We supply electrical wholesalers with indoor wiring devices for North American homes. They need a combined wall switch and grounded receptacle that fills one single-gang box, for rooms where there is space for only one.

1. Volume: 500,000 a year.
2. It mounts on the box's two #6-32 tapped holes, 83.3 mm apart. The box edge may lie up to 6 mm behind the wall surface. Inside the box there is room for 48 mm of width and 28 mm of depth behind the wall surface.
3. It takes a standard duplex wall plate, 114 x 70 mm, which must hide everything but the two faces. The plate's openings suit round faces 33.7 mm wide with flats 28.6 mm apart, on centres of 38.9 mm. One #6-32 screw midway holds the plate.
4. Receptacle: NEMA 5-15R, 15 A, 125 V. Plug blades are 18 mm long and the ground pin 21.4 mm.
5. Switch: single pole, 15 A, 120 V AC, 30,000 operations. The lever has two definite positions, never rests between them, needs no more than 8 N, and is quiet enough for a bedroom.
6. The electrician must be able to run switch and receptacle from one supply or from two, deciding on site without extra parts.
7. Terminals take 14 to 12 AWG solid copper wire and a tightening torque of 1.2 N m.
8. A worn plug with 1.4 mm blades must stay in against a pull of 13 N. The receptacle face must stand a 50 N pull and a 100 N push.
9. Live metal stays at least 1.5 mm from earthed metal and from the other pole. Plastics are rated UL 94 V-0. All mounting metal and the plate screw are bonded to the plug's earth.
10. Mass: 60 g at most.
11. Use is indoors and dry.

# The design

**What the box and the plate leave open**

The plate fixes the front: two faces 38.9 mm apart with a threaded point midway. The box fixes the mounting holes. What remains is a body under 48 mm wide and 28 mm deep, with a switch in the upper half, a receptacle in the lower half and wires at the sides. Sizes below run from the back of the body: z toward the user, y up the wall.

The hard load is the 50 N pull on the plug. It acts 16.6 mm below centre, so the body levers about its upper end, 33.6 mm above centre. A single fixing in the middle then carries 50 x 50.2 / 33.6 = 75 N.

**A strap behind the body, not in front**

A flat plate across the front would need two openings for the faces, which leaves a bridge of only 38.9 - 28.6 = 10.3 mm between them. It would also need a separate branch back to the ground contact. A U-shaped strap round the back passes directly under that contact. One rivet joins the two, and the same steel carries the ground screw and the mounting ears.

The strap is 1 mm galvanised steel, 104.2 mm long, so the plate hides it. The 75 N pulls on the middle of a back that spans 68.6 mm. Taken as simply supported, a flat back would bend with 75 x 68.6 / 4 = 1,290 N mm. Across the 16.3 mm of metal beside the centre hole that is about 470 MPa, far above yield. Two beads, 2 mm deep, stiffen the middle. At their ends the moment is about 720 N mm on the full 20.4 mm width, or 210 MPa.

A hexagon-headed post runs through cover and base. Its shoulder stands on the strap and its hollow tail is flared behind it. The shoulder sets the clamped length at 19.9 mm, so flaring can't crush the plastic. The post is tapped #6-32, which earths the plate screw.

**Making the lever choose a side**

A lever that only bends a contact spring has nothing to hold it at either end. So a coil spring stands between a ridge on the base's floor and a finger on the toggle, and passes over centre.

The spring is 0.8 mm wire, 6 mm outside, with five active coils and a free length of 13.6 mm. Its rate is 80,000 x 0.8⁴ / (8 x 5.2³ x 5) = 5.8 N/mm. It is 10.0 mm long at rest and 9.0 mm with the lever upright, so it pushes with 21 to 27 N. At rest it acts 4.5 mm from the pivot, which asks for 21 x 4.5 / 24.3 = 3.9 N at the lever's tip. Friction and the contact arm bring that to an estimated 5 to 6 N.

The toggle swings 25 degrees each way. Its shoulders land on two rubber bumpers instead of on hard plastic.

**Contacts that wait for the spring**

Contacts carried on the toggle would need a flexible lead to bring them current. Instead a phosphor bronze arm is riveted to the line terminal and bent so that it closes by itself. A cam on the toggle holds it open.

The arm is 22.4 mm from root to contact and is held 4.5 degrees down, so the gap is 22.4 x sin 4.5° = 1.76 mm. The cam leans 11 degrees. The contacts therefore meet only after 42 of the 50 degrees of travel, well past centre, when the spring is already driving the lever. At ON the cam stands about 0.6 mm clear, and the arm's whole preload, an estimated 1.3 N, presses the silver-faced contacts.

**Gripping a thin blade with brass**

Each terminal is one piece of 0.76 mm hard brass from wire screw to contact, so no joint lies between wire and blade. The blade clip's leaves stand 0.33 mm apart. A 1.52 mm blade spreads them by 1.2 mm, about 1.0 mm of it at the inner leaf. A plain leaf 8.1 mm long and fixed at the root would see 1.5 x 110,000 x 0.76 x 1.0 / 8.1² = 1,910 MPa, against a yield of 435. So the leaves rise from a band that loops round inside the base, and the loop supplies most of the give.

On 1.40 mm blades each leaf presses with an estimated 15.5 N. Four leaf faces at a friction of 0.25 hold 15.5 N.

**One supply or two**

A loose jumper can be lost and counts as an extra part. The line terminal instead carries both line screws, joined by a link that stands out at the waist, where pliers reach it. Bent to and fro, the link breaks off at two necks 1.5 mm wide. The remaining halves are 10.2 mm apart, each held in its own slots.

**Closing the housing against its own spring**

The spring pushes the toggle, and so the cover, forward for the life of the product. The centre post alone would let the upper end lift. Four 2.2 x 19 mm tapping screws from the back hold both ends, and ribs beside the lever's window lead the push to them and to the side walls. The strap hides the screw heads.

The cover is polycarbonate, stiff under plug blows. The base is polyamide 6, which stands more heat beside the terminals. The toggle is also polyamide 6, for its sliding trunnions and cam. All are V-0 grades.

**Processes at 500,000 a year**

- Cover, base and toggle are injection moulded in plain two-part tools, so every pocket opens along the draw.
- Strap, terminals, contact arm and ground clip come from progressive dies. Each is one flat blank of one thickness. Extruded collars give the thin strip enough thread for the wire screws.
- The post is cold headed, drilled, tapped and plated.
- The spring is coiled, the bumpers are cut from rubber cord, and the screw retainers are punched from fibre card.
- Screws, rivets and silver contact rivets are bought. The wire screws are black, brass, nickel and green, to tell the terminals apart.

**Order of assembly**

1. Rivet the contacts to the arm and the load terminal, and the arm to the line terminal. Run in the wire screws.
2. Press the line, neutral and load terminals into the base, then the bumpers, then the spring onto its stud. All of these stay put when the base is turned over.
3. Lay the cover face down, set the toggle in its seats with the lever upright, lower the base onto it and drive the four screws. Test the switch now, while the body can still be opened.
4. Rivet the ground clip to the strap and fit the green screw. Seat the body, push the post through and flare it.
5. Add the mounting screws and their retainers.

**Check against the brief**

- Volume: the processes suit it, but 500,000 a year isn't shown yet. Tool cavities, die rates and the assembly time for 30 pieces have to be worked out.
- Box: met. The width is 41.6 mm over link and wire guide, and the depth is 24 mm behind the wall. With the box 6 mm back, the 12.7 mm screws still have 5.7 mm in its threads. For a flush box the 0.8 mm retainers come off first.
- Wall plate: met. Faces, centres and thread match, and the strap is 104.2 mm long.
- Receptacle: met for fit. The ground pin stops 3.2 mm above the rivet under it. Heating at 15 A is to be tested.
- Switch rating and 30,000 operations: to be tested. The cover will creep under the spring, which may bring the gap down to about 1.3 mm.
- Two definite positions: missed. The spring holds the lever at both ends, but friction may balance a lever released gently about 16 to 29 degrees from OFF. The cam still holds the contacts apart there. Before release the toggle must change to a PTFE-filled V-0 polyamide 6 and the spring to a stiffer one, both settled by trials in which the lever is let go at every angle. The stiffer spring uses up some of the 8 N and adds to the cover's creep. The model still has the toggle without PTFE and the 5.8 N/mm spring.
- Lever force: estimated at 5 to 6 N against 8 N, to be tested.
- Noise: to be tested.
- One supply or two: met.
- Wire size and torque: the screws suit the wire. The torque is to be tested, since it may lift the cover's keepers by a few tenths of a millimetre.
- Plug grip: 15.5 N against 13 N by estimate, to be tested. It falls short if friction drops below about 0.21.
- Pull and push: to be tested. 210 MPa leaves little margin in soft strap steel, and perhaps none, as DX51D has no guaranteed yield. Before release the strap must change to a galvanised grade that has one, such as S320GD; the model still has DX51D. Sums are also due for the 100 N push and for the ears' reach from the legs to the mounting screws.
- Live to earth and to the other pole: met, at 1.7 mm between terminals and strap and 6.8 mm between line and neutral, against 1.5 mm. The contact arm passes 1.4 mm from two cover screws, which are neither earthed nor within reach. Their heads stand another 0.8 mm from the strap, 2.2 mm in all.
- V-0 plastics and bonding: met.
- Mass: missed, at an estimated 77 g. A 0.8 mm strap would save some grams but raise its bending stress by more than half. No cheap change saves the whole 17 g, so this is a question to the buyer before release: is 77 g acceptable?
- Indoor, dry use: met. There are no seals.

design.py (build123d, millimetres) builds the pieces and their assembly, and ends with product, the parts list, where each made piece names the folder of its shop programs. Its other words: bodies: what moves as one, the first standing still; joins: how the copies of a body hold; joints: a tree, each at 0 in the pose drawn; holds_by: the pair that keeps a setting, or hand, or load; flexible: thin and springy; stops: copies that meet at the end of a range; followers: pushed along until they touch; springs: their two ends; order: each copy with the way it comes from, and how far; show: about six seconds of the product at work; stands: false if it is held, hung or bolted down; mounted: what a wall, door or bench holds; set: formed after fitting; limbs: a latch, tab or flap that bends as part of its piece; yearly: how many are made in a year; spec: the ratings, loads, sizes and flows of such a product. Part 1 of 2:

FILE: design.py
"""Combination device, 15 A: a single-pole toggle switch over a NEMA 5-15R receptacle, on a wrap-round strap.

Pieces are drawn lying on their backs: x across, y along the strap, z toward the user, z = 0 at the back of the base.
"""
from math import atan2, cos, degrees, hypot, radians, sin, tan

from build123d import *


# Standard faces: single-gang box, duplex wall plate and 5-15R, all to NEMA WD 6
MOUNT_Y = 83.3 / 2
FACE_D, FACE_H, FACE_Y = 33.7, 28.6, 38.9 / 2
BLADE_X, BLADE_Y = 12.7 / 2, -16.6
SLOT_W, HOT_SLOT, NEUTRAL_SLOT = 2.2, 7, 8.7
GROUND_Y, GROUND_D = BLADE_Y - 11.9, 5.4
NO6_D, NO8_D, PITCH = 3.5, 4.17, 25.4 / 32  # #6-32 and #8-32 UNC

# Mouldings
DRAFT = 0.6
WALL, RIB = 1.6, 1.2
FACE_Z, SHOULDER_Z, PAD_Z, SEAM_Z, SKIRT_Z = 26.6, 21.4, 17, 15.3, 11.3
FLOOR = 1.7

# Cover
COVER_X, COVER_Y, COVER_CHAMFER = 17, 35.2, 2.9
NOTCH_X, NOTCH_Y = 8.25, 34
SIDE_X, PAD_END, PAD_GAP = 18.2, 31.8, 5.4
SKIRT_X, SKIRT_END, SKIRT_PLAY = 15.6, 32, 0.15
FRAME, FRAME_H, WINDOW = (21.8, 10.8), 0.6, (18, 7.4)
LEAD_IN, LEAD_IN_DEEP = [(0.5, 6.7), (10, 6.7), (14, 2.2)], 0.6
GUIDE_Z = 22.4  # ribs that guide the plug's pins end here
GROUND_RIB = (8.4, RIB)  # across the ground hole, behind the face
BEARER_PITCH = 8.6  # ribs on both sides of the window
BOSS_Z = 18.4  # cover and base meet here round the post
KEEPER, KEEPER_Y = (2.2, 4.2), (11.2, 19)  # pads that hold the screw plates down against the screws' torque
END_WALL = [(11.6, 32), (14.7, 29), (COVER_X, 29), (COVER_X, COVER_Y)]
LIP_ROOM = (2.7, 9.3)  # between these two x, two ribs stop a blade clip's lips before its leaves take a set
LIP_STOP_X, LIP_STOP_Z, LIP_STOP_PITCH = 11.4, 20.6, 4
CORNER_POCKET = [(12.5, 33.1), (14, 33.1), (15.7, 31.4), (15.7, 30.4), (15.2, 30.4)]

# Base
BASE_Y, BASE_CORNER = 33.6, 10.4
BLOCK_TOP, BLOCK_BOTTOM = 30, -23.7
WAIST_X, WAIST_Y = 11.6, 7.5
TAIL_X = 8.8  # narrow end beside the ground lug
RECESS = 9.2
BASE_WALL = 1.25
WIRE_WAY = [(SIDE_X + 1, 4.9), (15.9, 4.9, 0.4), (15.9, 0.6), (16.7, 0.6, 0.4), (16.7, -4.3, 1), (SIDE_X + 1, -4.3)]  # about a screw
WIRE_GUIDE = [(17, -4.3), (20.4, -4.3, 0.65), (20.4, -5.7, 0.65), (19.2, -5.7, 0.4), (SIDE_X, -7), (17, -7)]
BACKING_X, BACKING_W, BACKING_PITCH, BACKING_Z = 9.2, 1.5, 7.3, 10  # two ribs behind each screw plate
SLOT_PLAY, CRUSH, CRUSH_R, LAND_W = 0.15, 0.1, 0.4, 1.8  # the plate is free in its slot but for a crush bead on each rib
LUG_RIBS = [(BLOCK_BOTTOM - 1.7, BLOCK_BOTTOM + 0.5), (-33, -31.6)]  # behind the ground lug, between two y
SPINE_W, SPINE_Z = 1, 7.5  # rib that braces the pillars and the floor under the spring
PILLAR, PILLAR_PITCH, PILLAR_DROP = (6.5, 1.4), 8.5, 0.2  # under the trunnions, low enough never to pinch them

# Four tapping screws from the back draw both ends of the cover onto the base
COVER_SCREW, COVER_SCREW_AT = (2.2, 19, 4.2, 1.8), (6.9, 31.4)  # thread, length, head, head height
HEAD_POCKET, HEAD_DEEP, HOOD = (5, 6), 3, (7.4, 6)  # the strap hides the heads; hoods part them from the switch
COLUMN_D, COLUMN_HOLE, SCREW_BOSS_D, PILOT_D = 4.3, 2.6, 4.8, 1.9

# Strap
STRAP_T, STRAP_R = 1, 1.2
EAR_Z, LEG_Y = 22, 34.3
STRAP_END, EAR_OUT, EAR_IN = 52.1, 16.5, 6.5
EAR_HOLE, EAR_HOLE_D = (11.8, 47.1), 5.2
LOBE_R, LOBE_HOLE_Y, LOBE_HOLE_D, LOBE_ROOT = 3.5, 48.4, 3.2, 47.1
NECK, SHOULDER_X, SHOULDER_Y, SHOULDER_TOP = (5.9, 45.9), 9.5, 36.6, 41.7
LEG_X, BACK_X, BACK_RISE = 8, 10.2, 14.5
MOUNT_SLOT = (6.4, 3.9)
BEAD, BEAD_R, BEAD_H, BEAD_X = (2.2, 26), 1, 2, 6.4  # two ribs in the back carry a 50 N pull on the plug
SCORE_W, SCORE_L, SCORE_DEEP = 0.4, 4, 0.2  # the scores stop short of the edges
LUG_W, LUG_Z, LUG_SCREW_Z = 9, 9.6, 5.5
LUG_COLLAR = 1

# Terminals
BRASS_T, BRASS_R = 0.76, 0.9  # 0.030 in strip, hard temper H04 (yield 435 MPa); with its collar it holds two full threads
PLATE_X = 15.4  # outer face of the screw plates
PLATE_IN, PLATE_END, PLATE_Z = 8.9, 28.6, 11.2  # the plates end just under the keepers, so that the seam closes
SCREW_Y, SCREW_Z = 16, 6.3
COLLAR = 0.9
LINK_X, LINK_Z, LINK_ROOT, LINK_TIP = 21.2, 10.9, 6.6, 4.9
LINK_SLOT_X, LINK_SLOT = 18.8, (1.4, 6.2)
LINK_NECK, LINK_GAP_X, LINK_TAB_Z, LINK_RELIEF_Z = 1.5, 16.9, 6.4, 8.9  # bent back and forth, the whole link breaks off at two necks
RETURN_Y, LOOP_Y, LOOP_R = -21.9, -8.2, 1.4  # band that carries a blade clip; its loop is most of the clip's spring
LEAF_W, LEAF_ROOT_R, LEAF_HEEL_R = 5.5, 3, 1.2
# The leaves stand 0.3 apart and press a 1.52 blade with 17 N each; the throat is set outward, as the inner leaf gives more
OUTER_LEAF = [(8.3, PLATE_Z), (8.3, 14.7), (7.25, 19.3), (8.4, 21.9)]
INNER_LEAF = [(3.8, PLATE_Z), (3.8, 14.7), (6.45, 19.3), (4.7, 21.9)]
CLIP_W = 6
GROUND_LEAF = [(3.6, BRASS_T / 2), (1.8, 19), (2.9, 21.8)]  # 2.9 apart: 7 N on a 4.75 pin
RISER_W = 5

# Toggle, about its own axis
PIVOT_Z, THROW = 19.5, 25
HUB_R, HUB_W = 10, 7
LEVER_L, LEVER_ROOT, LEVER_TIP = 24.3, 8, 5.5
TRUNNION_D, TRUNNION_PLAY = 3, 0.2
STOP_DEEP, FINGER_L, EDGE_R = 4.5, 7, 0.8  # shoulders and spring finger
CAM_L, CAM_R, CAM_W = 8.8, 0.9, 3
CAM_LEAN = 11  # the cam holds the contacts open until the toggle is 17 degrees past centre

# Spring and bumpers
SPRING_D, SPRING_WIRE, SPRING_COILS, SPRING_FREE = 6, 0.8, 5, 13.6
RIDGE_Z = 1.9  # axis of the ridge that the spring rocks on
STUD, STUD_GRIP_Z, STUD_Z = (4.6, 2), 3.4, 5.3  # tight across the end coil: it holds the spring until the body is closed
BUMPER_D, BUMPER_L, BUMPER_AT, SOCKET_Z = 3.5, 6.4, (8.4, 21.2), 12  # cord of 80 Shore A
BUMPER_GRIP, BUMPER_SQUEEZE = 0.2, 0.4  # tight in its socket, and pressed in by the toggle at rest
SOCKET_MOUTH, SOCKET_LEAD = 3.9, 0.8

# Contacts
ARM_T, ARM_R, ARM_W, ARM_Y, ARM_FOOT = 0.5, 2, 4.2, 26.8, 6
ARM_OPEN, ARM_CREST, ARM_PRELOAD = 4.5, 0.5, 4  # degrees: open at OFF, more as the cam passes, bent on past the fixed contact
CONTACT_X, CONTACT_PAD = -10.3, 5.4
BUTTON_D, BUTTON_H, BUTTON_SHANK, BUTTON_HOLE = 5, 1.2, 2.5, 2.6
RIVET_D, RIVET_HOLE, RIVET_Z = 2, 2.1, 5

# Centre post, screws, retainers
HEX_AF, HEX_H, POST_MOUTH = 7, 1.5, 4.8
POST_D, POST_HOLE, POST_THREAD, POST_CORE, POST_DRILLED = 5.2, 5.4, 9, 2.7, 12
TAIL_D, TAIL_HOLE = 4, 4.1  # the strap is clinched between the shoulder and the flare
TAIL_BORE, TAIL_DEEP, FLARE_D, FLARE_H = 2.8, 1.5, 5.8, 0.6
TERMINAL_SCREW, MOUNTING_SCREW = (NO8_D, 6.35, 8.3, 2.7), (NO6_D, 12.7, 7.7, 2.4)  # thread, length, head, head height
WIRE_D = 1.6  # the ground screw stands open for a 14 AWG wire
RETAINER, RETAINER_R, RETAINER_T, RETAINER_HOLE = 9.5, 2, 0.8, 3  # the screw's thread bites into the hole

# Worked out from the sizes
PLATE_MID, PLATE_BACK = PLATE_X - BRASS_T / 2, PLATE_X - BRASS_T
LUG_MID = PLATE_X - STRAP_T / 2
RIVET_Y = PLATE_END - ARM_FOOT / 2
LINK_GAP = LINK_ROOT - LINK_NECK
SCORE_AT = ((NECK[0] + SHOULDER_X) / 2, (NECK[1] + SHOULDER_TOP) / 2)
SCORE_ANGLE = degrees(atan2(SHOULDER_TOP - NECK[1], SHOULDER_X - NECK[0]))
ARM_SLOPE, ARM_FOOT_X = tan(radians(ARM_OPEN)), PLATE_BACK - ARM_T / 2
NOSE_X, NOSE_Z = CAM_L * sin(radians(THROW - CAM_LEAN)), PIVOT_Z - CAM_L * cos(radians(THROW - CAM_LEAN))  # at OFF
ARM_MID_Z = NOSE_Z - (CAM_R + ARM_T / 2) / cos(radians(ARM_OPEN)) - NOSE_X * ARM_SLOPE
ARM_ROOT_X = ARM_FOOT_X - ARM_R - ARM_T / 2
ARM_ROOT_Z = ARM_MID_Z + ARM_ROOT_X * ARM_SLOPE
ARM_L = ARM_ROOT_X - CONTACT_X
FIXED_Z = ARM_ROOT_Z + ARM_T / 2 + 2 * BUTTON_H  # underside of the load terminal's bracket
FINGER_X, FINGER_Z = FINGER_L * sin(radians(THROW)), PIVOT_Z - FINGER_L * cos(radians(THROW))
SPRING_TILT = degrees(atan2(FINGER_X, FINGER_Z - RIDGE_Z))
SPRING_FITTED = hypot(FINGER_X, FINGER_Z - RIDGE_Z) - 2 * EDGE_R
POST_L = SHOULDER_Z - HEX_H
POST_GRIP = POST_L + STRAP_T
TAIL_L = FLARE_H * (FLARE_D**2 - TAIL_BORE**2) / (TAIL_D**2 - TAIL_BORE**2)  # the same metal, before flaring
BUMPER_Z = PIVOT_Z - STOP_DEEP + BUMPER_SQUEEZE - BUMPER_L

# Centre lines of the bent strips
STRAP_HALF = [(LEG_Y + STRAP_T / 2, -STRAP_T / 2), (LEG_Y + STRAP_T / 2, EAR_Z - STRAP_T / 2), (STRAP_END, EAR_Z - STRAP_T / 2)]
LUG_LINE = [(0, -STRAP_T / 2), (LUG_MID, -STRAP_T / 2), (LUG_MID, LUG_Z)]
BAND_LINE = [(PLATE_MID, -PLATE_IN), (PLATE_MID, RETURN_Y), (OUTER_LEAF[0][0], RETURN_Y), (OUTER_LEAF[0][0], LOOP_Y),
             (INNER_LEAF[0][0], LOOP_Y), (INNER_LEAF[0][0], BLADE_Y - LEAF_W / 2)]
BAND_RADII = [BRASS_R, BRASS_R, LOOP_R, LOOP_R]
LINK_LINE = [(PLATE_MID, LINK_TAB_Z), (PLATE_MID, LINK_Z - BRASS_T / 2), (LINK_X, LINK_Z - BRASS_T / 2)]
RISER_LINE = [(-PLATE_MID, FLOOR), (-PLATE_MID, FIXED_Z + BRASS_T / 2), (CONTACT_X + CONTACT_PAD / 2, FIXED_Z + BRASS_T / 2)]
ARM_LINE = [(ARM_FOOT_X, FLOOR), (ARM_FOOT_X, ARM_MID_Z + ARM_FOOT_X * ARM_SLOPE),  # the floor keeps its foot from turning
            (CONTACT_X - CONTACT_PAD / 2, ARM_MID_Z + (CONTACT_X - CONTACT_PAD / 2) * ARM_SLOPE)]

# Outlines: (x, y), or (x, y, corner radius)
EAR = [(LEG_X, SHOULDER_Y), (SHOULDER_X, SHOULDER_Y), (SHOULDER_X, SHOULDER_TOP), (EAR_OUT, SHOULDER_TOP, 6.5), (EAR_OUT, STRAP_END, 2.2),
       (EAR_IN, STRAP_END, 2), (EAR_IN, NECK[1] + 0.7, 1), (*NECK, 0.6), (LOBE_R, LOBE_ROOT), (LOBE_R, STRAP_END, LOBE_R - 0.1)]
ARM_END = [(CONTACT_X + 2.5, ARM_W / 2), (CONTACT_X + 0.8, CONTACT_PAD / 2, 2), (CONTACT_X - CONTACT_PAD / 2, CONTACT_PAD / 2, 2.6)]
ARM_PLAN = [(PLATE_BACK, PLATE_END - ARM_FOOT), (12, PLATE_END - ARM_FOOT), (9.5, ARM_Y - ARM_W / 2, 2),
            *[(x, ARM_Y - y, *r) for x, y, *r in ARM_END], *[(x, ARM_Y + y, *r) for x, y, *r in ARM_END[::-1]],
            (10, ARM_Y + ARM_W / 2, 2), (12, PLATE_END), (PLATE_BACK, PLATE_END)]
BRACKET_PLAN = [(-PLATE_X, PLATE_END - RISER_W), (CONTACT_X + CONTACT_PAD / 2, PLATE_END - RISER_W, 2.6),
                (CONTACT_X + CONTACT_PAD / 2, ARM_Y + CONTACT_PAD / 2, 2.6), (-11.3, ARM_Y + CONTACT_PAD / 2, 1), (-13.1, PLATE_END),
                (-PLATE_X, PLATE_END)]
COVER_SCREWS = [(right * COVER_SCREW_AT[0], up * COVER_SCREW_AT[1]) for up in (1, -1) for right in (1, -1)]

UP, DOWN = (Align.CENTER, Align.CENTER, Align.MIN), (Align.CENTER, Align.CENTER, Align.MAX)


def flipped(corners, sx, sy):
    """The corners mirrored, in the opposite order."""
    return [(sx * x, sy * y, *r) for x, y, *r in reversed(corners)]


def both_sides(half):
    return half + flipped(half, -1, 1)


def outline(corners):
    with BuildSketch() as shape:
        Polygon(*[corner[:2] for corner in corners], align=None)
        for x, y, *radius in corners:
            if radius:
                fillet(shape.vertices().sort_by_distance((x, y, 0))[0], radius[0])
    return shape.sketch


def corners_of(x0, x1, y0, y1):
    return [(x0, y0), (x1, y0), (x1, y1), (x0, y1)]


def span(x0, x1, y0, y1):
    return outline(corners_of(x0, x1, y0, y1))


def strip(line, thickness=BRASS_T, radius=BRASS_R):
    """Section of a strip that is bent along a centre line, with one inside radius or a list of them."""
    radii = radius if isinstance(radius, list) else [radius] * (len(line) - 2)
    with BuildSketch() as section:
        with BuildLine():
            FilletPolyline(*line, radius=[r + thickness / 2 for r in radii])
        trace(line_width=thickness)
    return section.sketch


def drafted(sketch, start, end, angle=DRAFT):
    """The sketch carried from one level to another, narrowing by the draft."""
    neutral = Plane((0, 0, start), z_dir=(0, 0, end - start))
    prisms = [Solid.extrude(Pos(0, 0, start) * face, (0, 0, end - start)) for face in sketch.faces()]
    return [prism.draft(prism.faces().filter_by(Plane.XY, reverse=True), neutral, angle) for prism in prisms]


def front_view(y):
    """Sketch plane for x and z, at y; it extrudes toward -y."""
    return Plane.XZ.offset(-y)


def raised_faces(inset=0):
    with BuildSketch() as faces:
        with Locations((0, FACE_Y), (0, -FACE_Y)):
            Circle(FACE_D / 2 - inset)
        with Locations((0, FACE_Y), (0, -FACE_Y)):
            Rectangle(FACE_D + 1, FACE_H - 2 * inset, mode=Mode.INTERSECT)
    return faces.sketch


def ground_hole():
    with BuildSketch() as hole:
        with Locations((0, GROUND_Y)):
            Circle(GROUND_D / 2)
            Rectangle(GROUND_D, GROUND_D / 2, align=(Align.CENTER, Align.MAX))
    return hole.sketch


def at_cover_screws(diameter):
    with BuildSketch() as circles, Locations(*COVER_SCREWS):
        Circle(diameter / 2)
    return circles.sketch


def cover_hollow():  # the inside of the cover with its ribs, boss and openings
    ceiling, mouth = FACE_Z - WALL, FACE_Z - LEAD_IN_DEEP
    flat_in = FACE_Y - FACE_H / 2
    with BuildPart() as hollow:
        add(drafted(span(-SKIRT_X, SKIRT_X, -SKIRT_END - 1, SKIRT_END + 1), SKIRT_Z, SHOULDER_Z - WALL))
        add(drafted(raised_faces(WALL), SHOULDER_Z - WALL, ceiling))
        fillet(hollow.edges().group_by(Axis.Z)[-1], 0.5)
        with BuildSketch(mode=Mode.PRIVATE) as walls:  # end walls and barriers, which stand on the base's
            add(outline(both_sides(END_WALL)))
            add([outline(CORNER_POCKET), outline(flipped(CORNER_POCKET, -1, 1))], mode=Mode.SUBTRACT)
            add(span(-COVER_X, COVER_X, flat_in + 0.2, flat_in + WALL + 0.1))
            mirror(about=Plane.XZ)
            add(span(-COVER_X, COVER_X, BLOCK_BOTTOM, BLOCK_BOTTOM + BASE_WALL))
        add(drafted(walls.sketch, ceiling, SEAM_Z), mode=Mode.SUBTRACT)
        add(drafted(at_cover_screws(SCREW_BOSS_D), ceiling, SEAM_Z), mode=Mode.SUBTRACT)
        add(drafted(at_cover_screws(PILOT_D), SEAM_Z, ceiling))
        with BuildSketch(mode=Mode.PRIVATE) as keepers:  # hold the screw plates down
            for y in KEEPER_Y:
                with GridLocations(2 * SKIRT_X, 2 * y, 2, 2):
                    Rectangle(*KEEPER)
        add(drafted(keepers.sketch, ceiling, SKIRT_Z), mode=Mode.SUBTRACT)
        with BuildSketch(mode=Mode.PRIVATE) as stops:
            with Locations((0, BLADE_Y)), GridLocations(0, LIP_STOP_PITCH, 1, 2):
                Rectangle(2 * LIP_STOP_X, RIB)
        lips = [span(side * LIP_ROOM[0], side * LIP_ROOM[1], -COVER_Y, 0) for side in (1, -1)]
        add(drafted(stops.sketch - lips, ceiling, LIP_STOP_Z), mode=Mode.SUBTRACT)
        with BuildSketch(mode=Mode.PRIVATE) as guides:
            add(stops.sketch)
            for x, length in ((BLADE_X, HOT_SLOT), (-BLADE_X, NEUTRAL_SLOT)):
                with Locations((x, BLADE_Y)):
                    Rectangle(SLOT_W + 2 * RIB, length - 0.2)
            add(span(-BLADE_X - SLOT_W / 2 - RIB, -BLADE_X, BLADE_Y - SLOT_W / 2, BLADE_Y + SLOT_W / 2), mode=Mode.SUBTRACT)
            with Locations((0, GROUND_Y)):
                Rectangle(*GROUND_RIB)
        add(drafted(guides.sketch, ceiling, GUIDE_Z), mode=Mode.SUBTRACT)
        add(drafted(span(-PILLAR[0] / 2, PILLAR[0] / 2, FACE_Y - WINDOW[1] / 2 - 1.5, FACE_Y + WINDOW[1] / 2 + 1.5), ceiling, PIVOT_Z), mode=Mode.SUBTRACT)
        with BuildSketch(mode=Mode.PRIVATE) as bearers:  # lead the spring's push from the seats to the side walls and the screws
            with Locations((0, FACE_Y)), GridLocations(0, BEARER_PITCH, 1, 2):
                Rectangle(2 * COVER_X, RIB)
            with GridLocations(2 * COVER_SCREW_AT[0], 0, 2, 1):
                add(span(-RIB / 2, RIB / 2, FACE_Y + BEARER_PITCH / 2, COVER_SCREW_AT[1] - PILOT_D))
        add(drafted(bearers.sketch, ceiling, PIVOT_Z), mode=Mode.SUBTRACT)
        with Locations((0, FACE_Y, PIVOT_Z - TRUNNION_PLAY / 2)):  # seats that the spring presses the trunnions into
            Cylinder((TRUNNION_D + TRUNNION_PLAY) / 2, WINDOW[1] + 4, rotation=(90, 0, 0))
        with Locations((0, 0, BOSS_Z)):
            Cylinder(flat_in + 0.7, SHOULDER_Z - BOSS_Z, align=UP, mode=Mode.SUBTRACT)
            Cylinder(POST_HOLE / 2, POST_L - BOSS_Z, align=UP)
        with BuildSketch(mode=Mode.PRIVATE) as openings:
            for x, length in ((BLADE_X, HOT_SLOT), (-BLADE_X, NEUTRAL_SLOT)):
                with Locations((x, BLADE_Y)):
                    Rectangle(SLOT_W, length)
            add(ground_hole())
        add(drafted(openings.sketch, mouth, GUIDE_Z, -DRAFT))
        add(drafted(span(-WINDOW[0] / 2, WINDOW[0] / 2, FACE_Y - WINDOW[1] / 2, FACE_Y + WINDOW[1] / 2), FACE_Z + FRAME_H, PIVOT_Z, -DRAFT))
        for y in (SKIRT_END, -SKIRT_END - 10):  # the skirts end short of the corners
            add(drafted(span(-SIDE_X - 2, SIDE_X + 2, y, y + 10), SKIRT_Z, SEAM_Z))
    return hollow.part

def make_cover():
    end = both_sides([(NOTCH_X, NOTCH_Y), (NOTCH_X, COVER_Y), (COVER_X - COVER_CHAMFER, COVER_Y), (COVER_X, COVER_Y - COVER_CHAMFER)][::-1])
    with BuildPart() as cover:
        add(drafted(outline(end + flipped(end, 1, -1)), SKIRT_Z, SHOULDER_Z))
        fillet(cover.edges().group_by(Axis.Z)[-1], 0.3)
        with BuildPart() as faces:
            add(drafted(raised_faces(), SHOULDER_Z - 1, FACE_Z))
            fillet(faces.edges().group_by(Axis.Z)[-1], 0.8)
        with BuildPart() as pads:
            for y0, y1 in ((SCREW_Y + PAD_GAP / 2, PAD_END), (PAD_GAP / 2 - SCREW_Y, SCREW_Y - PAD_GAP / 2), (-PAD_END, -SCREW_Y - PAD_GAP / 2)):
                add(drafted(outline(both_sides([(SIDE_X, y0, 0.8), (SIDE_X, y1, 0.8)])), SKIRT_Z, PAD_Z))
            fillet(pads.edges().group_by(Axis.Z)[-1], 0.5)
        with BuildPart() as frame:
            with Locations((0, FACE_Y, FACE_Z)):
                Box(*FRAME, FRAME_H, align=UP)
            fillet(frame.edges().group_by(Axis.Z)[-1], 0.4)
        add(cover_hollow(), mode=Mode.SUBTRACT)
        for side, length in ((1, HOT_SLOT), (-1, NEUTRAL_SLOT)):  # faceted lead-ins
            rim = [(side * x, BLADE_Y + up * y, FACE_Z) for x, y in LEAD_IN for up in (1, -1)]
            slot = [(side * BLADE_X + x * SLOT_W / 2, BLADE_Y + y * length / 2, FACE_Z - LEAD_IN_DEEP) for x in (1, -1) for y in (1, -1)]
            ConvexPolyhedron(rim + slot, mode=Mode.SUBTRACT)
        add(drafted(ground_hole(), FACE_Z - LEAD_IN_DEEP, FACE_Z, -55), mode=Mode.SUBTRACT)
        with BuildSketch(Plane.XY.offset(SHOULDER_Z)):
            RegularPolygon(HEX_AF / 2 + 0.1, 6, major_radius=False)
        extrude(amount=-HEX_H, mode=Mode.SUBTRACT)
    return cover.part


def at_each_screw(corners):
    with BuildSketch() as copies:
        with Locations((0, SCREW_Y), (0, -SCREW_Y)):
            add(outline(corners))
        mirror(about=Plane.YZ)  # left side
    return copies.sketch


def cover_screw_ways():  # pockets for the heads, open toward the strap's legs, and holes
    with BuildPart() as ways:
        with BuildSketch(mode=Mode.PRIVATE) as pockets, Locations(*COVER_SCREWS):
            RectangleRounded(*HEAD_POCKET, 0.5)
        add(drafted(pockets.sketch, 0, HEAD_DEEP))
        add(drafted(at_cover_screws(COLUMN_HOLE), HEAD_DEEP, SEAM_Z))
    return ways.part


def make_base():
    slot_out, slot_in = PLATE_X, PLATE_X - 1
    waist_x, waist_y, cross_y = WAIST_X - BASE_WALL, WAIST_Y + BASE_WALL, FACE_Y - FACE_H / 2 + WALL + 0.1
    corner_x = BASE_CORNER + BASE_Y - BLOCK_TOP
    plan = outline(both_sides([
        (BASE_CORNER, BASE_Y), (corner_x, BLOCK_TOP), (SIDE_X, BLOCK_TOP, 0.7), (SIDE_X, WAIST_Y + 1.3), (SIDE_X - 0.3, WAIST_Y + 1.3),
        (SIDE_X - 0.3, WAIST_Y), (WAIST_X, WAIST_Y), (WAIST_X, -WAIST_Y), (SIDE_X, -WAIST_Y, 0.4), (SIDE_X, BLOCK_BOTTOM + 0.8),
        (SIDE_X - 0.3, BLOCK_BOTTOM + 0.8), (SIDE_X - 0.3, BLOCK_BOTTOM), (TAIL_X, BLOCK_BOTTOM), (TAIL_X, -BASE_Y)]))
    recess = [(slot_in, RECESS / 2), (SIDE_X - 0.6, RECESS / 2), (SIDE_X + 1, RECESS / 2 + 1.6)]
    with BuildSketch() as rooms:
        add(outline(both_sides([  # switch
            (waist_x, cross_y), (waist_x, waist_y), (slot_out, waist_y), (slot_out, RIVET_Y - 2.2), (slot_out + 1.3, RIVET_Y - 2.2),
            (slot_out + 1.3, PLATE_END + 0.15), (corner_x - 0.7, PLATE_END + 0.15), (BASE_CORNER - 0.55, BASE_Y - BASE_WALL)])))
        clip_room = [(BASE_WALL / 2, -cross_y), (waist_x, -cross_y), (waist_x, -waist_y), (slot_out, -waist_y),
                     (slot_out, RETURN_Y - 0.55, 1.5), (BASE_WALL / 2, RETURN_Y - 0.55)]
        add([outline(clip_room), outline(flipped(clip_room, -1, 1))])
        Rectangle(2 * waist_x, 2 * (cross_y - BASE_WALL))
    with BuildPart() as base:
        with BuildSketch():
            add(plan)
            add(at_each_screw(WIRE_WAY), mode=Mode.SUBTRACT)
            add(at_each_screw(WIRE_GUIDE))
        extrude(amount=FLOOR)
        chamfer([e for e in base.edges().group_by(Axis.Z)[0] if abs(e.center().Y) > BASE_Y - 0.1], 0.6)  # clears the strap's bends
        with BuildPart():
            add(drafted(plan, FLOOR, SEAM_Z))
            with Locations((0, 0, SKIRT_Z - SKIRT_PLAY)), GridLocations(2 * (SIDE_X + PLATE_X), 0, 2, 1):  # room for the cover's skirts
                Box(2 * SIDE_X, 2 * BASE_Y, SEAM_Z, align=UP, mode=Mode.SUBTRACT)
            add(drafted(rooms.sketch, FLOOR, SEAM_Z, -DRAFT), mode=Mode.SUBTRACT)
            add(drafted(at_each_screw(recess + flipped(recess, 1, -1)), FLOOR, SEAM_Z, -DRAFT), mode=Mode.SUBTRACT)
            add(drafted(span(slot_in, slot_out, -waist_y - 1, waist_y + 1), LINK_TAB_Z - 0.2, SEAM_Z, -DRAFT), mode=Mode.SUBTRACT)
        for side in (1, -1):  # seats of the screw plates: ribs and beads behind, lands in front
            y, edge = side * BACKING_PITCH / 2, side * (RECESS / 2 + 0.2)
            add(drafted(at_each_screw(corners_of(BACKING_X, PLATE_BACK - SLOT_PLAY, y - BACKING_W / 2, y + BACKING_W / 2)), FLOOR, BACKING_Z))
            with BuildSketch(Plane.XY.offset(FLOOR)):  # lands and beads have no draft, so that a plate can't tilt
                add(at_each_screw(corners_of(PLATE_X, PLATE_X + 0.5, *sorted((edge, edge + side * LAND_W)))))
            extrude(amount=BACKING_Z - FLOOR)
            with GridLocations(2 * (PLATE_BACK + CRUSH - CRUSH_R), 2 * SCREW_Y, 2, 2), Locations((0, y, BACKING_Z - 1)):
                Cylinder(CRUSH_R, BACKING_Z - 1 - FLOOR, align=DOWN)
                Cone(CRUSH_R, 0, 1, align=UP)
        for y0, y1 in LUG_RIBS:
            add(drafted(span(TAIL_X - 0.5, PLATE_X - STRAP_T - 0.1, y0, y1), FLOOR, LUG_Z))
        well = span(BASE_WALL - TAIL_X, TAIL_X - BASE_WALL, BASE_WALL - BASE_Y, BLOCK_BOTTOM - 0.2)  # for the ground clip
        add(drafted(well, 0, SEAM_Z, -DRAFT), mode=Mode.SUBTRACT)
        with BuildSketch(mode=Mode.PRIVATE) as hoods, Locations(*COVER_SCREWS[:2]), Locations((0, -BASE_WALL)):
            RectangleRounded(*HOOD, 1)
        add(drafted(hoods.sketch, FLOOR, HEAD_DEEP + BASE_WALL))
        add(drafted(at_cover_screws(COLUMN_D), HEAD_DEEP, SEAM_Z))
        add(cover_screw_ways(), mode=Mode.SUBTRACT)
        with BuildSketch(mode=Mode.PRIVATE) as boss:
            Circle(POST_HOLE / 2 + WALL)
        add(drafted(boss.sketch, FLOOR, BOSS_Z))
        add(drafted(span(-BASE_WALL / 2, BASE_WALL / 2, 0.5 - cross_y, cross_y - 0.5), FLOOR, SEAM_Z))
        Cone(POST_HOLE / 2, POST_HOLE / 2 + 0.17, BOSS_Z, align=UP, mode=Mode.SUBTRACT)
        with BuildSketch(mode=Mode.PRIVATE) as pillars:
            with Locations((0, FACE_Y)), GridLocations(0, PILLAR_PITCH, 1, 2):
                Rectangle(*PILLAR)
        add(drafted(pillars.sketch, FLOOR, PIVOT_Z - PILLAR_DROP))
        for y0, y1 in ((cross_y - 0.5, FACE_Y - PILLAR_PITCH / 2), (FACE_Y + PILLAR_PITCH / 2, BASE_Y - BASE_WALL / 2)):
            add(drafted(span(-SPINE_W / 2, SPINE_W / 2, y0, y1), FLOOR, SPINE_Z))
        with Locations((0, FACE_Y, PIVOT_Z - PILLAR_DROP)):
            Cylinder((TRUNNION_D + TRUNNION_PLAY) / 2, WINDOW[1] + 4, rotation=(90, 0, 0), mode=Mode.SUBTRACT)
        with BuildSketch(front_view(FACE_Y)):  # ridge and stud for the spring
            add(span(-EDGE_R, EDGE_R, FLOOR, RIDGE_Z))
            with Locations((0, RIDGE_Z)):
                Circle(EDGE_R)
        extrude(amount=PILLAR_PITCH / 2, both=True)
        with BuildSketch(Plane.XY.offset(STUD_GRIP_Z)) as stud, Locations((0, FACE_Y)):
            SlotOverall(*STUD, rotation=90)
        extrude(amount=FLOOR - STUD_GRIP_Z)
        add(drafted(stud.sketch_local, STUD_GRIP_Z, STUD_Z, 20))
        socket_r = (BUMPER_D - BUMPER_GRIP) / 2
        with Locations((0, BUMPER_AT[1])), GridLocations(2 * BUMPER_AT[0], 0, 2, 1):  # bumper sockets, which also keep the spring from toppling
            with Locations((0, 0, FLOOR)):
                Cone(socket_r + 1.15, socket_r + 1.05, SOCKET_Z - FLOOR, align=UP)
                Cone(1, 1.1, BUMPER_Z - FLOOR, align=UP, mode=Mode.SUBTRACT)
            with Locations((0, 0, SOCKET_Z)):
                Cylinder(socket_r, SOCKET_Z - BUMPER_Z, align=DOWN, mode=Mode.SUBTRACT)
                Cone(socket_r, SOCKET_MOUTH / 2, SOCKET_LEAD, align=DOWN, mode=Mode.SUBTRACT)
    return base.part


def toggle_hollow():  # hub and lever are cored from behind, on both sides of a web
    with BuildPart() as hollow:
        with BuildSketch(Plane.XZ):
            add(outline([(0.6, -FINGER_L - 1), (HUB_R - 1.4, -FINGER_L - 1), (HUB_R - 1.55, 4, 4), (2.8, 8.1, 1),
                         (2, LEVER_L - 3.7), (0.87, LEVER_L - 3.7)]))
            mirror(about=Plane.YZ)
        extrude(amount=HUB_W / 2, both=True)
        add(drafted(span(-HUB_R, HUB_R, 1.4 - HUB_W / 2, HUB_W / 2 - 1.4), -FINGER_L - 1, LEVER_L), mode=Mode.INTERSECT)
    return hollow.part


def make_toggle():
    lean = radians(THROW)
    keel = STOP_DEEP / cos(lean)
    root_z = (HUB_R**2 - LEVER_ROOT**2 / 4) ** 0.5
    nose = (-CAM_L * sin(radians(CAM_LEAN)), -CAM_L * cos(radians(CAM_LEAN)))
    cam_y = ARM_Y - FACE_Y

    def both_ways(y, width):  # sides drafted away from the parting line
        side = span(-HUB_R - 1, HUB_R + 1, y - width / 2, y + width / 2)
        return drafted(side, 0, LEVER_L + 1)[0] + drafted(side, 0, -HUB_R)

    with BuildPart() as toggle:
        with BuildSketch(Plane.XZ) as profile:
            Circle(HUB_R)
            add(outline(both_sides([(HUB_R + 1, HUB_R), (HUB_R + 1, (HUB_R + 1) * tan(lean) - keel), (1.9, 1.9 * tan(lean) - keel),
                                    (EDGE_R, -FINGER_L)])), mode=Mode.INTERSECT)
            with Locations((0, -FINGER_L)):  # the edge that rocks on the spring
                Circle(EDGE_R)
            add(outline(both_sides([(LEVER_ROOT / 2, root_z), (LEVER_TIP / 2, LEVER_L, 0.7)])))
            fillet([v for v in profile.vertices() if abs(v.Y - root_z) < 0.01], 2)
        extrude(amount=HUB_W / 2, both=True)
        add(both_ways(0, HUB_W), mode=Mode.INTERSECT)
        add(toggle_hollow(), mode=Mode.SUBTRACT)
        with BuildSketch(Plane.XY.offset(-FINGER_L - 0.4)):  # peg that finds and centres the spring's end
            Rectangle(1.1, 4.1)
        with BuildSketch(Plane.XY.offset(-FINGER_L - 2.6)):
            Rectangle(0.8, 1.4)
        loft()
        for y0, y1 in ((HUB_W / 2 - 1, cam_y), (-WINDOW[1] / 2 - 1.6, 1 - HUB_W / 2)):  # trunnions
            with BuildSketch(front_view(y1)):
                Circle(TRUNNION_D / 2)
            extrude(amount=y1 - y0)
        with BuildPart():  # cam
            with BuildSketch(front_view(cam_y)):
                with Locations(nose):
                    Circle(CAM_R)
                Circle(TRUNNION_D / 2 + 0.3)
                add(outline([(nose[0] - CAM_R - 0.1, 0), (nose[0] - CAM_R, nose[1]), (nose[0] + 0.9 * CAM_R, nose[1] - 0.3 * CAM_R), (TRUNNION_D / 2, 0)]))
            extrude(amount=CAM_W / 2, both=True)
            add(both_ways(cam_y, CAM_W), mode=Mode.INTERSECT)
    return toggle.part


def tapped_collar(root, inward, thickness, height):
    """Collar and #8-32 hole in a plate whose inner face holds the point root."""
    plane = Plane(root, z_dir=(inward, 0, 0))
    return (Solid.make_cylinder((NO8_D + thickness) / 2, height, plane),
            Solid.make_cylinder(NO8_D / 2, thickness + height, plane.offset(-thickness)))


def make_strap():
    collar, thread = tapped_collar((PLATE_X - STRAP_T, GROUND_Y, LUG_SCREW_Z), -1, STRAP_T, LUG_COLLAR)
    with BuildPart() as strap:
        with BuildSketch(Plane.YZ):
            add(strip(flipped(STRAP_HALF, -1, 1) + STRAP_HALF, STRAP_T, STRAP_R))
        extrude(amount=EAR_OUT, both=True)
        end = both_sides([(LEG_X, LEG_Y - 1)] + EAR)
        with BuildPart(mode=Mode.INTERSECT):
            with BuildSketch(Plane.XY.offset(BACK_RISE)):
                add([outline(end), outline(flipped(end, 1, -1))])
            extrude(amount=EAR_Z)
            with Locations((0, 0, BACK_RISE)):
                Box(2 * BACK_X, 2 * SHOULDER_Y, EAR_Z, align=DOWN)
        with BuildSketch(mode=Mode.PRIVATE) as beads, GridLocations(2 * BEAD_X, 0, 2, 1):
            RectangleRounded(BEAD[0] + 2 * BEAD_H, BEAD[1] + 2 * BEAD_H, BEAD_R + BEAD_H)
        add(drafted(beads.sketch, -STRAP_T, -STRAP_T - BEAD_H, 45))
        add(drafted(beads.sketch, 0, -BEAD_H, 45), mode=Mode.SUBTRACT)
        with BuildSketch(front_view(GROUND_Y)):  # ground lug
            add(strip(LUG_LINE, STRAP_T, STRAP_R))
        extrude(amount=LUG_W / 2, both=True)
        fillet(strap.edges().filter_by(Axis.X).filter_by_position(Axis.Z, LUG_Z - 0.1, LUG_Z + 0.1), 1)
        add(collar)
        add(thread, mode=Mode.SUBTRACT)
        with BuildSketch(Plane.XY.offset(EAR_Z)):
            with GridLocations(2 * EAR_HOLE[0], 2 * EAR_HOLE[1], 2, 2):
                Circle(EAR_HOLE_D / 2)
            with GridLocations(0, 2 * LOBE_HOLE_Y, 1, 2):
                Circle(LOBE_HOLE_D / 2)
            with GridLocations(0, 2 * MOUNT_Y, 1, 2):
                SlotOverall(*MOUNT_SLOT)
            Circle(TAIL_HOLE / 2)
            with Locations((0, GROUND_Y)):
                Circle(RIVET_HOLE / 2)
        extrude(amount=-EAR_Z - STRAP_T, mode=Mode.SUBTRACT)
        with BuildSketch(Plane.XY.offset(EAR_Z)):  # scores where the plaster ears break off
            with Locations(SCORE_AT):
                Rectangle(SCORE_L, SCORE_W, rotation=SCORE_ANGLE)
            mirror(about=Plane.YZ)
            mirror(about=Plane.XZ)
        extrude(amount=-SCORE_DEEP, mode=Mode.SUBTRACT)
    return strap.part


def blade_terminal():  # screw plate, band and blade clip of the right-hand side
    collar, thread = tapped_collar((PLATE_BACK, -SCREW_Y, SCREW_Z), -1, BRASS_T, COLLAR)
    with BuildPart() as terminal:
        with BuildSketch(Plane.XY.offset(FLOOR)):
            add(strip(BAND_LINE, radius=BAND_RADII))
        extrude(amount=PLATE_Z - FLOOR)
        with BuildSketch(front_view(BLADE_Y)):
            add([strip(OUTER_LEAF), strip(INNER_LEAF)])
        extrude(amount=LEAF_W / 2, both=True)
        for y, radius in ((BLADE_Y + LEAF_W / 2, LEAF_ROOT_R), (BLADE_Y - LEAF_W / 2, LEAF_HEEL_R)):
            fillet([e for e in terminal.edges().filter_by(Axis.X) if hypot(e.center().Y - y, e.center().Z - PLATE_Z) < 0.01], radius)
        add(collar)
        add(thread, mode=Mode.SUBTRACT)
    return terminal.part


def make_neutral_terminal():
    return blade_terminal().mirror(Plane.YZ)


def make_line_terminal():
    collar, thread = tapped_collar((PLATE_BACK, SCREW_Y, SCREW_Z), -1, BRASS_T, COLLAR)
    with BuildPart() as terminal:
        add(blade_terminal())
        with BuildSketch(Plane.YZ.offset(PLATE_BACK)):
            add(span(PLATE_IN, PLATE_END, FLOOR, PLATE_Z))
            add(span(-PLATE_IN, PLATE_IN, LINK_TAB_Z, LINK_RELIEF_Z))
            with Locations((RIVET_Y, RIVET_Z)):
                Circle(RIVET_HOLE / 2, mode=Mode.SUBTRACT)
        extrude(amount=BRASS_T)
        with BuildPart():  # break-off link
            with BuildSketch(Plane.XZ):
                add(strip(LINK_LINE))
            extrude(amount=LINK_ROOT, both=True)
            with BuildSketch():
                tip = [(PLATE_BACK, LINK_ROOT), (LINK_GAP_X, LINK_ROOT), (LINK_X, LINK_TIP, 0.5)]
                add(outline(tip + flipped(tip, 1, -1)))
            extrude(amount=SKIRT_Z, mode=Mode.INTERSECT)
        with BuildSketch():
            add(span(PLATE_BACK, LINK_GAP_X, -LINK_GAP, LINK_GAP))
            with Locations((LINK_SLOT_X, 0)):
                Rectangle(*LINK_SLOT)
        extrude(amount=SKIRT_Z, mode=Mode.SUBTRACT)
        add(collar)
        add(thread, mode=Mode.SUBTRACT)
    return terminal.part

def make_load_terminal():
    collar, thread = tapped_collar((-PLATE_BACK, SCREW_Y, SCREW_Z), 1, BRASS_T, COLLAR)
    with BuildPart() as terminal:
        with BuildSketch(front_view(PLATE_END)):
            add(strip(RISER_LINE))
        extrude(amount=RISER_W, both=True)
        with BuildSketch():
            add(outline(BRACKET_PLAN))
            with Locations((CONTACT_X, ARM_Y)):
                Circle(BUTTON_HOLE / 2, mode=Mode.SUBTRACT)
        extrude(amount=SHOULDER_Z, mode=Mode.INTERSECT)
        with BuildSketch(Plane.YZ.offset(-PLATE_X)):
            add(span(PLATE_IN, PLATE_END, FLOOR, PLATE_Z))
        extrude(amount=BRASS_T)
        add(collar)
        add(thread, mode=Mode.SUBTRACT)
    return terminal.part


ARM_TIP = Location((ARM_ROOT_X, ARM_Y, ARM_ROOT_Z), (0, -ARM_OPEN, 0)) * Pos(-ARM_L, 0, ARM_T / 2)


def make_contact_arm():  # drawn held open by the cam
    with BuildPart() as arm:
        with BuildSketch(front_view(ARM_Y)):
            add(strip(ARM_LINE, ARM_T, ARM_R))
        extrude(amount=ARM_FOOT, both=True)
        with BuildSketch():
            add(outline(ARM_PLAN))
        extrude(amount=SEAM_Z, mode=Mode.INTERSECT)
        with Locations(ARM_TIP):
            Hole(BUTTON_HOLE / 2, 2 * ARM_T)
        with Locations(Location((PLATE_BACK, RIVET_Y, RIVET_Z), (0, 90, 0))):
            Hole(RIVET_HOLE / 2, 2 * ARM_T)
    return arm.part


def make_ground_clip():
    with BuildPart() as clip:
        with BuildSketch(Plane.XZ):
            add(strip(both_sides(GROUND_LEAF[::-1])))
        extrude(amount=CLIP_W / 2, both=True)
        Cylinder(RIVET_HOLE / 2, BRASS_T, align=UP, mode=Mode.SUBTRACT)
    return clip.part


def make_centre_post(flared=True):
    """Its head bears on z = 0 and its shoulder on the strap; the hollow tail is flared behind the strap."""
    with BuildPart() as post:
        with BuildSketch():
            RegularPolygon(HEX_AF / 2, 6, major_radius=False)
        extrude(amount=HEX_H)
        Cylinder(POST_D / 2, POST_L, align=DOWN)
        Cylinder(TAIL_D / 2, POST_GRIP, align=DOWN)
        with Locations((0, 0, -POST_GRIP)):
            Cylinder(*((FLARE_D / 2, FLARE_H) if flared else (TAIL_D / 2, TAIL_L)), align=DOWN)
        with Locations((0, 0, TAIL_DEEP - POST_GRIP)):
            Cylinder(TAIL_BORE / 2, TAIL_DEEP + TAIL_L, align=DOWN, mode=Mode.SUBTRACT)
        with Locations((0, 0, HEX_H)):  # #6-32 for the wall plate's screw
            CounterSinkHole(NO6_D / 2, POST_MOUTH / 2, POST_THREAD, counter_sink_angle=90)
            Hole(POST_CORE / 2, POST_DRILLED)
    return post.part


def make_screw(d, length, head, height):
    """Machine screw with a domed head and a slot and cross recess."""
    with BuildPart() as screw:
        with BuildSketch(Plane.XZ):
            with BuildLine():
                Polyline((0, height), (0, -length), (d / 2 - 0.4, -length), (d / 2, 0.4 - length), (d / 2, 0), (head / 2, 0), (head / 2, 0.35 * height))
                EllipticalCenterArc((0, 0.35 * height), head / 2, 0.65 * height, start_angle=0, arc_size=90)
            make_face()
        revolve(axis=Axis.Z)
        with Locations((0, 0, height)):
            Box(1, head, 0.55 * height, align=DOWN, mode=Mode.SUBTRACT)
        for plane in (Plane.XZ, Plane.YZ):
            with BuildSketch(plane):
                add(outline(both_sides([(0.7, 0.2), (0.32 * head, height)])))
            extrude(amount=0.5, both=True, mode=Mode.SUBTRACT)
        with BuildSketch(Plane.XY.offset(height)):
            RegularPolygon(0.22 * head, 4)
        with BuildSketch(Plane.XY.offset(0.2)):
            RegularPolygon(0.6, 4)
        loft(mode=Mode.SUBTRACT)
    return screw.part


def make_cover_screw(d, length, head, height):
    """Pan head tapping screw with a cross recess."""
    with BuildPart() as screw:
        with BuildSketch(Plane.XZ):
            add(outline([(0, -length), (0.2, -length), (d / 2, 0.8 * d - length), (d / 2, 0), (head / 2, 0), (head / 2, height, 0.9), (0, height)]))
        revolve(axis=Axis.Z)
        with Locations((0, 0, height)), PolarLocations(0, 2, angular_range=180):
            Box(head / 2, 0.5, height / 2, align=DOWN, mode=Mode.SUBTRACT)
    return screw.part


def make_contact(grip):
    """Silver-faced contact rivet, its shank headed over behind a strip."""
    with BuildPart() as contact:
        Cylinder(BUTTON_D / 2, BUTTON_H, align=UP)
        with Locations((0, 0, BUTTON_H - 10)):
            Sphere(10, rotation=(90, 0, 0), mode=Mode.INTERSECT)
        Cylinder(BUTTON_SHANK / 2, grip, align=DOWN)
        with Locations((0, 0, -grip)):
            Cylinder(0.75 * BUTTON_SHANK, (2.5 - grip) / 1.5**2, align=DOWN)
    return contact.part


def make_rivet(grip):
    with BuildPart() as rivet:
        with BuildSketch(Plane.XZ):
            with BuildLine():
                Polyline((1.75, 0), (RIVET_D / 2, 0), (RIVET_D / 2, -grip), (1.75, -grip))
                RadiusArc((1.75, -grip), (0, -grip - 1.2), 1.9)
                Line((0, -grip - 1.2), (0, 1.2))
                RadiusArc((0, 1.2), (1.75, 0), 1.9)
            make_face()
        revolve(axis=Axis.Z)
    return rivet.part


def make_spring():
    with BuildPart() as spring:
        Cylinder(SPRING_D / 2, SPRING_FITTED, align=UP)
        Cylinder(SPRING_D / 2 - SPRING_WIRE, SPRING_FITTED, align=UP, mode=Mode.SUBTRACT)
    return spring.part


def make_bumper():
    with BuildPart() as bumper:
        Cylinder(BUMPER_D / 2, BUMPER_L, align=UP)
    return bumper.part


def make_retainer():
    with BuildPart() as retainer:
        with BuildSketch():
            RectangleRounded(RETAINER, RETAINER, RETAINER_R)
            Circle(RETAINER_HOLE / 2, mode=Mode.SUBTRACT)
        extrude(amount=RETAINER_T)
    return retainer.part


WALL_POSE = Location((0, EAR_Z, STRAP_END), (90, 0, 0))  # upright, the ears' fronts on y = 0
SPRING_SEAT = Location((0, FACE_Y, RIDGE_Z), (0, SPRING_TILT, 0)) * Pos(0, 0, EDGE_R)


def place(x, y, z, turn=0):
    return WALL_POSE * Location((x, y, z), (0, turn, 0))


def point(location):
    return list(location.position)


if __name__ == "__main__":
    terminal_screw, mounting_screw = make_screw(*TERMINAL_SCREW), make_screw(*MOUNTING_SCREW)
    cover_screw, bumper, retainer = make_cover_screw(*COVER_SCREW), make_bumper(), make_retainer()
    assembly = Compound(children=[
        WALL_POSE * make_strap(),  # Strap-1
        WALL_POSE * make_base(),  # Base-1
        WALL_POSE * make_cover(),  # Cover-1
        place(0, FACE_Y, PIVOT_Z, -THROW) * make_toggle(),  # Toggle-1
        place(0, 0, POST_L) * make_centre_post(),  # Centre post-1
        WALL_POSE * make_line_terminal(),  # Line terminal-1
        WALL_POSE * make_neutral_terminal(),  # Neutral terminal-1
        WALL_POSE * make_load_terminal(),  # Load terminal-1
        WALL_POSE * make_contact_arm(),  # Contact arm-1
        WALL_POSE * ARM_TIP * make_contact(ARM_T),  # Moving contact-1
        place(CONTACT_X, ARM_Y, FIXED_Z, 180) * make_contact(BRASS_T),  # Fixed contact-1
        place(PLATE_X, RIVET_Y, RIVET_Z, 90) * make_rivet(BRASS_T + ARM_T),  # Arm rivet-1
        place(0, GROUND_Y, 0) * make_ground_clip(),  # Ground clip-1
        place(0, GROUND_Y, BRASS_T) * make_rivet(BRASS_T + STRAP_T),  # Ground rivet-1
        WALL_POSE * SPRING_SEAT * make_spring(),  # Spring-1
        *[place(side * BUMPER_AT[0], BUMPER_AT[1], BUMPER_Z) * bumper for side in (-1, 1)],  # Bumper
        *[place(PLATE_X, y, SCREW_Z, 90) * terminal_screw for y in (SCREW_Y, -SCREW_Y)],  # Line screw
        place(-PLATE_X, SCREW_Y, SCREW_Z, -90) * terminal_screw,  # Load screw-1
        place(-PLATE_X, -SCREW_Y, SCREW_Z, -90) * terminal_screw,  # Neutral screw-1
        place(PLATE_X + WIRE_D, GROUND_Y, LUG_SCREW_Z, 90) * terminal_screw,  # Ground screw-1
        *[place(0, y, EAR_Z) * mounting_screw for y in (MOUNT_Y, -MOUNT_Y)],  # Mounting screw
        *[place(0, y, EAR_Z - STRAP_T - RETAINER_T) * retainer for y in (MOUNT_Y, -MOUNT_Y)],  # Retainer
        *[place(x, y, HEAD_DEEP, 180) * cover_screw for x, y in COVER_SCREWS],  # Cover screw
    ])


def bought_screw(name, size, finish, pitch=PITCH):
    return {"bought": name, "material": "steel", "finish": finish, "grams": 1.25,
            "threads": [{"male": True, "d": size[0], "pitch": pitch, "from": [0, 0, 0], "to": [0, 0, -size[1]]}]}


def tapped(d, start, end):
    return {"male": False, "d": d, "pitch": PITCH, "from": start, "to": end}


def plate_thread(side, y):
    return tapped(NO8_D, [side * PLATE_X, y, SCREW_Z], [side * (PLATE_BACK - COLLAR), y, SCREW_Z])


def screw_joint(name, side, y, z, gap):
    """A wire screw, from seated on its plate to out of its thread; as drawn it stands open by gap."""
    return {"name": name, "type": "screw", "on": "frame", "moves": name, "at": point(place(side * PLATE_X, y, z)), "axis": [side, 0, 0],
            "pitch": PITCH, "range": [-360 * gap / PITCH, 360 * (TERMINAL_SCREW[1] - gap) / PITCH], "comes_out": True}


WIRE_SCREWS = {"upper line": ("Line screw-1", 1, SCREW_Y, SCREW_Z, 0), "lower line": ("Line screw-2", 1, -SCREW_Y, SCREW_Z, 0),
               "load": ("Load screw-1", -1, SCREW_Y, SCREW_Z, 0), "neutral": ("Neutral screw-1", -1, -SCREW_Y, SCREW_Z, 0),
               "ground": ("Ground screw-1", 1, GROUND_Y, LUG_SCREW_Z, WIRE_D)}
FRONT, BACK, RIGHT, LEFT = [0, -1, 0], [0, 1, 0], [1, 0, 0], [-1, 0, 0]
BINDING_SCREW = "#8-32 x 1/4 binding head screw, combination drive"
CONTACT_RIVET = {"bought": "silver contact rivet 5 x 1.2, shank 2.5 x 2.5, 16 A", "material": "copper", "finish": "silver", "grams": 0.3,
                 "set": True}  # one piece as headed over; only its face is silver-nickel

product = {
    "name": "Combination toggle switch and grounded receptacle, 15 A",
    "yearly": 500000,
    "pieces": {
        "Strap": {"folder": "strap", "material": "galvanised steel DX51D", "finish": "zinc steel",
                  "threads": [tapped(NO8_D, [PLATE_X, GROUND_Y, LUG_SCREW_Z], [PLATE_X - STRAP_T - LUG_COLLAR, GROUND_Y, LUG_SCREW_Z])]},
        "Base": {"folder": "base", "material": "PA6 V0", "finish": "black plastic"},
        "Cover": {"folder": "cover", "material": "PC V0", "finish": "#ebe5cc plastic"},
        "Toggle": {"folder": "toggle", "material": "PA6 V0", "finish": "#ebe5cc plastic"},
        "Centre post": {"folder": "centre_post", "material": "cold-heading steel C10C", "finish": "zinc steel", "set": True},
        "Line terminal": {"folder": "line_terminal", "material": "brass C260", "finish": "brass",
                          "threads": [plate_thread(1, SCREW_Y), plate_thread(1, -SCREW_Y)]},
        "Neutral terminal": {"folder": "neutral_terminal", "material": "brass C260", "finish": "brass", "threads": [plate_thread(-1, -SCREW_Y)]},
        "Load terminal": {"folder": "load_terminal", "material": "brass C260", "finish": "brass", "threads": [plate_thread(-1, SCREW_Y)]},
        "Contact arm": {"folder": "contact_arm", "material": "phosphor bronze", "finish": "bronze", "flexible": True},
        "Ground clip": {"folder": "ground_clip", "material": "brass C260", "finish": "brass"},
        "Spring": {"folder": "spring", "material": "spring steel", "finish": "steel"},
        "Bumper": {"folder": "bumper", "material": "rubber EPDM", "finish": "grey rubber"},
        "Retainer": {"folder": "retainer", "material": "card", "finish": "dark grey"},
        "Moving contact": CONTACT_RIVET,
        "Fixed contact": CONTACT_RIVET,
        "Arm rivet": {"bought": f"RIVET {RIVET_D}x{BRASS_T + ARM_T:g}", "material": "brass", "finish": "brass"},
        "Ground rivet": {"bought": f"RIVET {RIVET_D}x{BRASS_T + STRAP_T:g}", "material": "brass", "finish": "brass"},
        "Cover screw": {"bought": f"TAPPING {COVER_SCREW[0]}x{COVER_SCREW[1]}", "material": "steel", "finish": "zinc steel"},
        "Line screw": bought_screw(BINDING_SCREW + ", black", TERMINAL_SCREW, "blackened steel"),
        "Load screw": bought_screw(BINDING_SCREW + ", brass plated", TERMINAL_SCREW, "brass"),
        "Neutral screw": bought_screw(BINDING_SCREW + ", nickel plated", TERMINAL_SCREW, "nickel"),
        "Ground screw": bought_screw(BINDING_SCREW + ", zinc plated and dyed green", TERMINAL_SCREW, "#2f8c78 paint"),
        "Mounting screw": bought_screw("#6-32 x 1/2 truss head screw, combination drive, zinc plated", MOUNTING_SCREW, "zinc steel",
                                       -PITCH),  # cuts its own thread in the retainer only; the box is tapped
    },
    "bodies": {"frame": ["Strap-1"], "toggle": ["Toggle-1"], **{name: [copy] for name, (copy, *_) in WIRE_SCREWS.items()}},
    "joins": [
        ["Centre post-1", "Strap-1", "stake"],
        ["Moving contact-1", "Contact arm-1", "stake"],
        ["Fixed contact-1", "Load terminal-1", "stake"],
        ["Bumper-1", "Base-1", "press"], ["Bumper-2", "Base-1", "press"],
        *[[f"{name} terminal-1", "Base-1", "press"] for name in ("Line", "Neutral", "Load")],
    ],
    "joints": [{"name": "switch", "type": "hinge", "on": "frame", "moves": "toggle", "at": point(place(0, FACE_Y, PIVOT_Z)),
                "axis": [0, 0, 1], "range": [0, 2 * THROW], "holds_by": ["Spring-1", "Toggle-1"]},
               *[screw_joint(name, *screw) for name, (_, *screw) in WIRE_SCREWS.items()]],
    "stops": [{"joint": "switch", "at": 0, "between": ["Toggle-1", "Bumper-1"]},
              {"joint": "switch", "at": 2 * THROW, "between": ["Toggle-1", "Bumper-2"]},
              {"joint": "arm", "at": ARM_OPEN, "between": ["Moving contact-1", "Fixed contact-1"]}],
    "limbs": [{"name": "arm", "of": "Contact arm-1", "box": [[-PLATE_X, RIVET_Y - ARM_FOOT, RIVET_Z], [ARM_ROOT_X, BASE_Y, SEAM_Z]],
               "at": point(place(ARM_ROOT_X, ARM_Y, ARM_ROOT_Z)), "axis": [0, 0, 1], "range": [-ARM_CREST, ARM_OPEN], "with": ["Moving contact-1"]}],
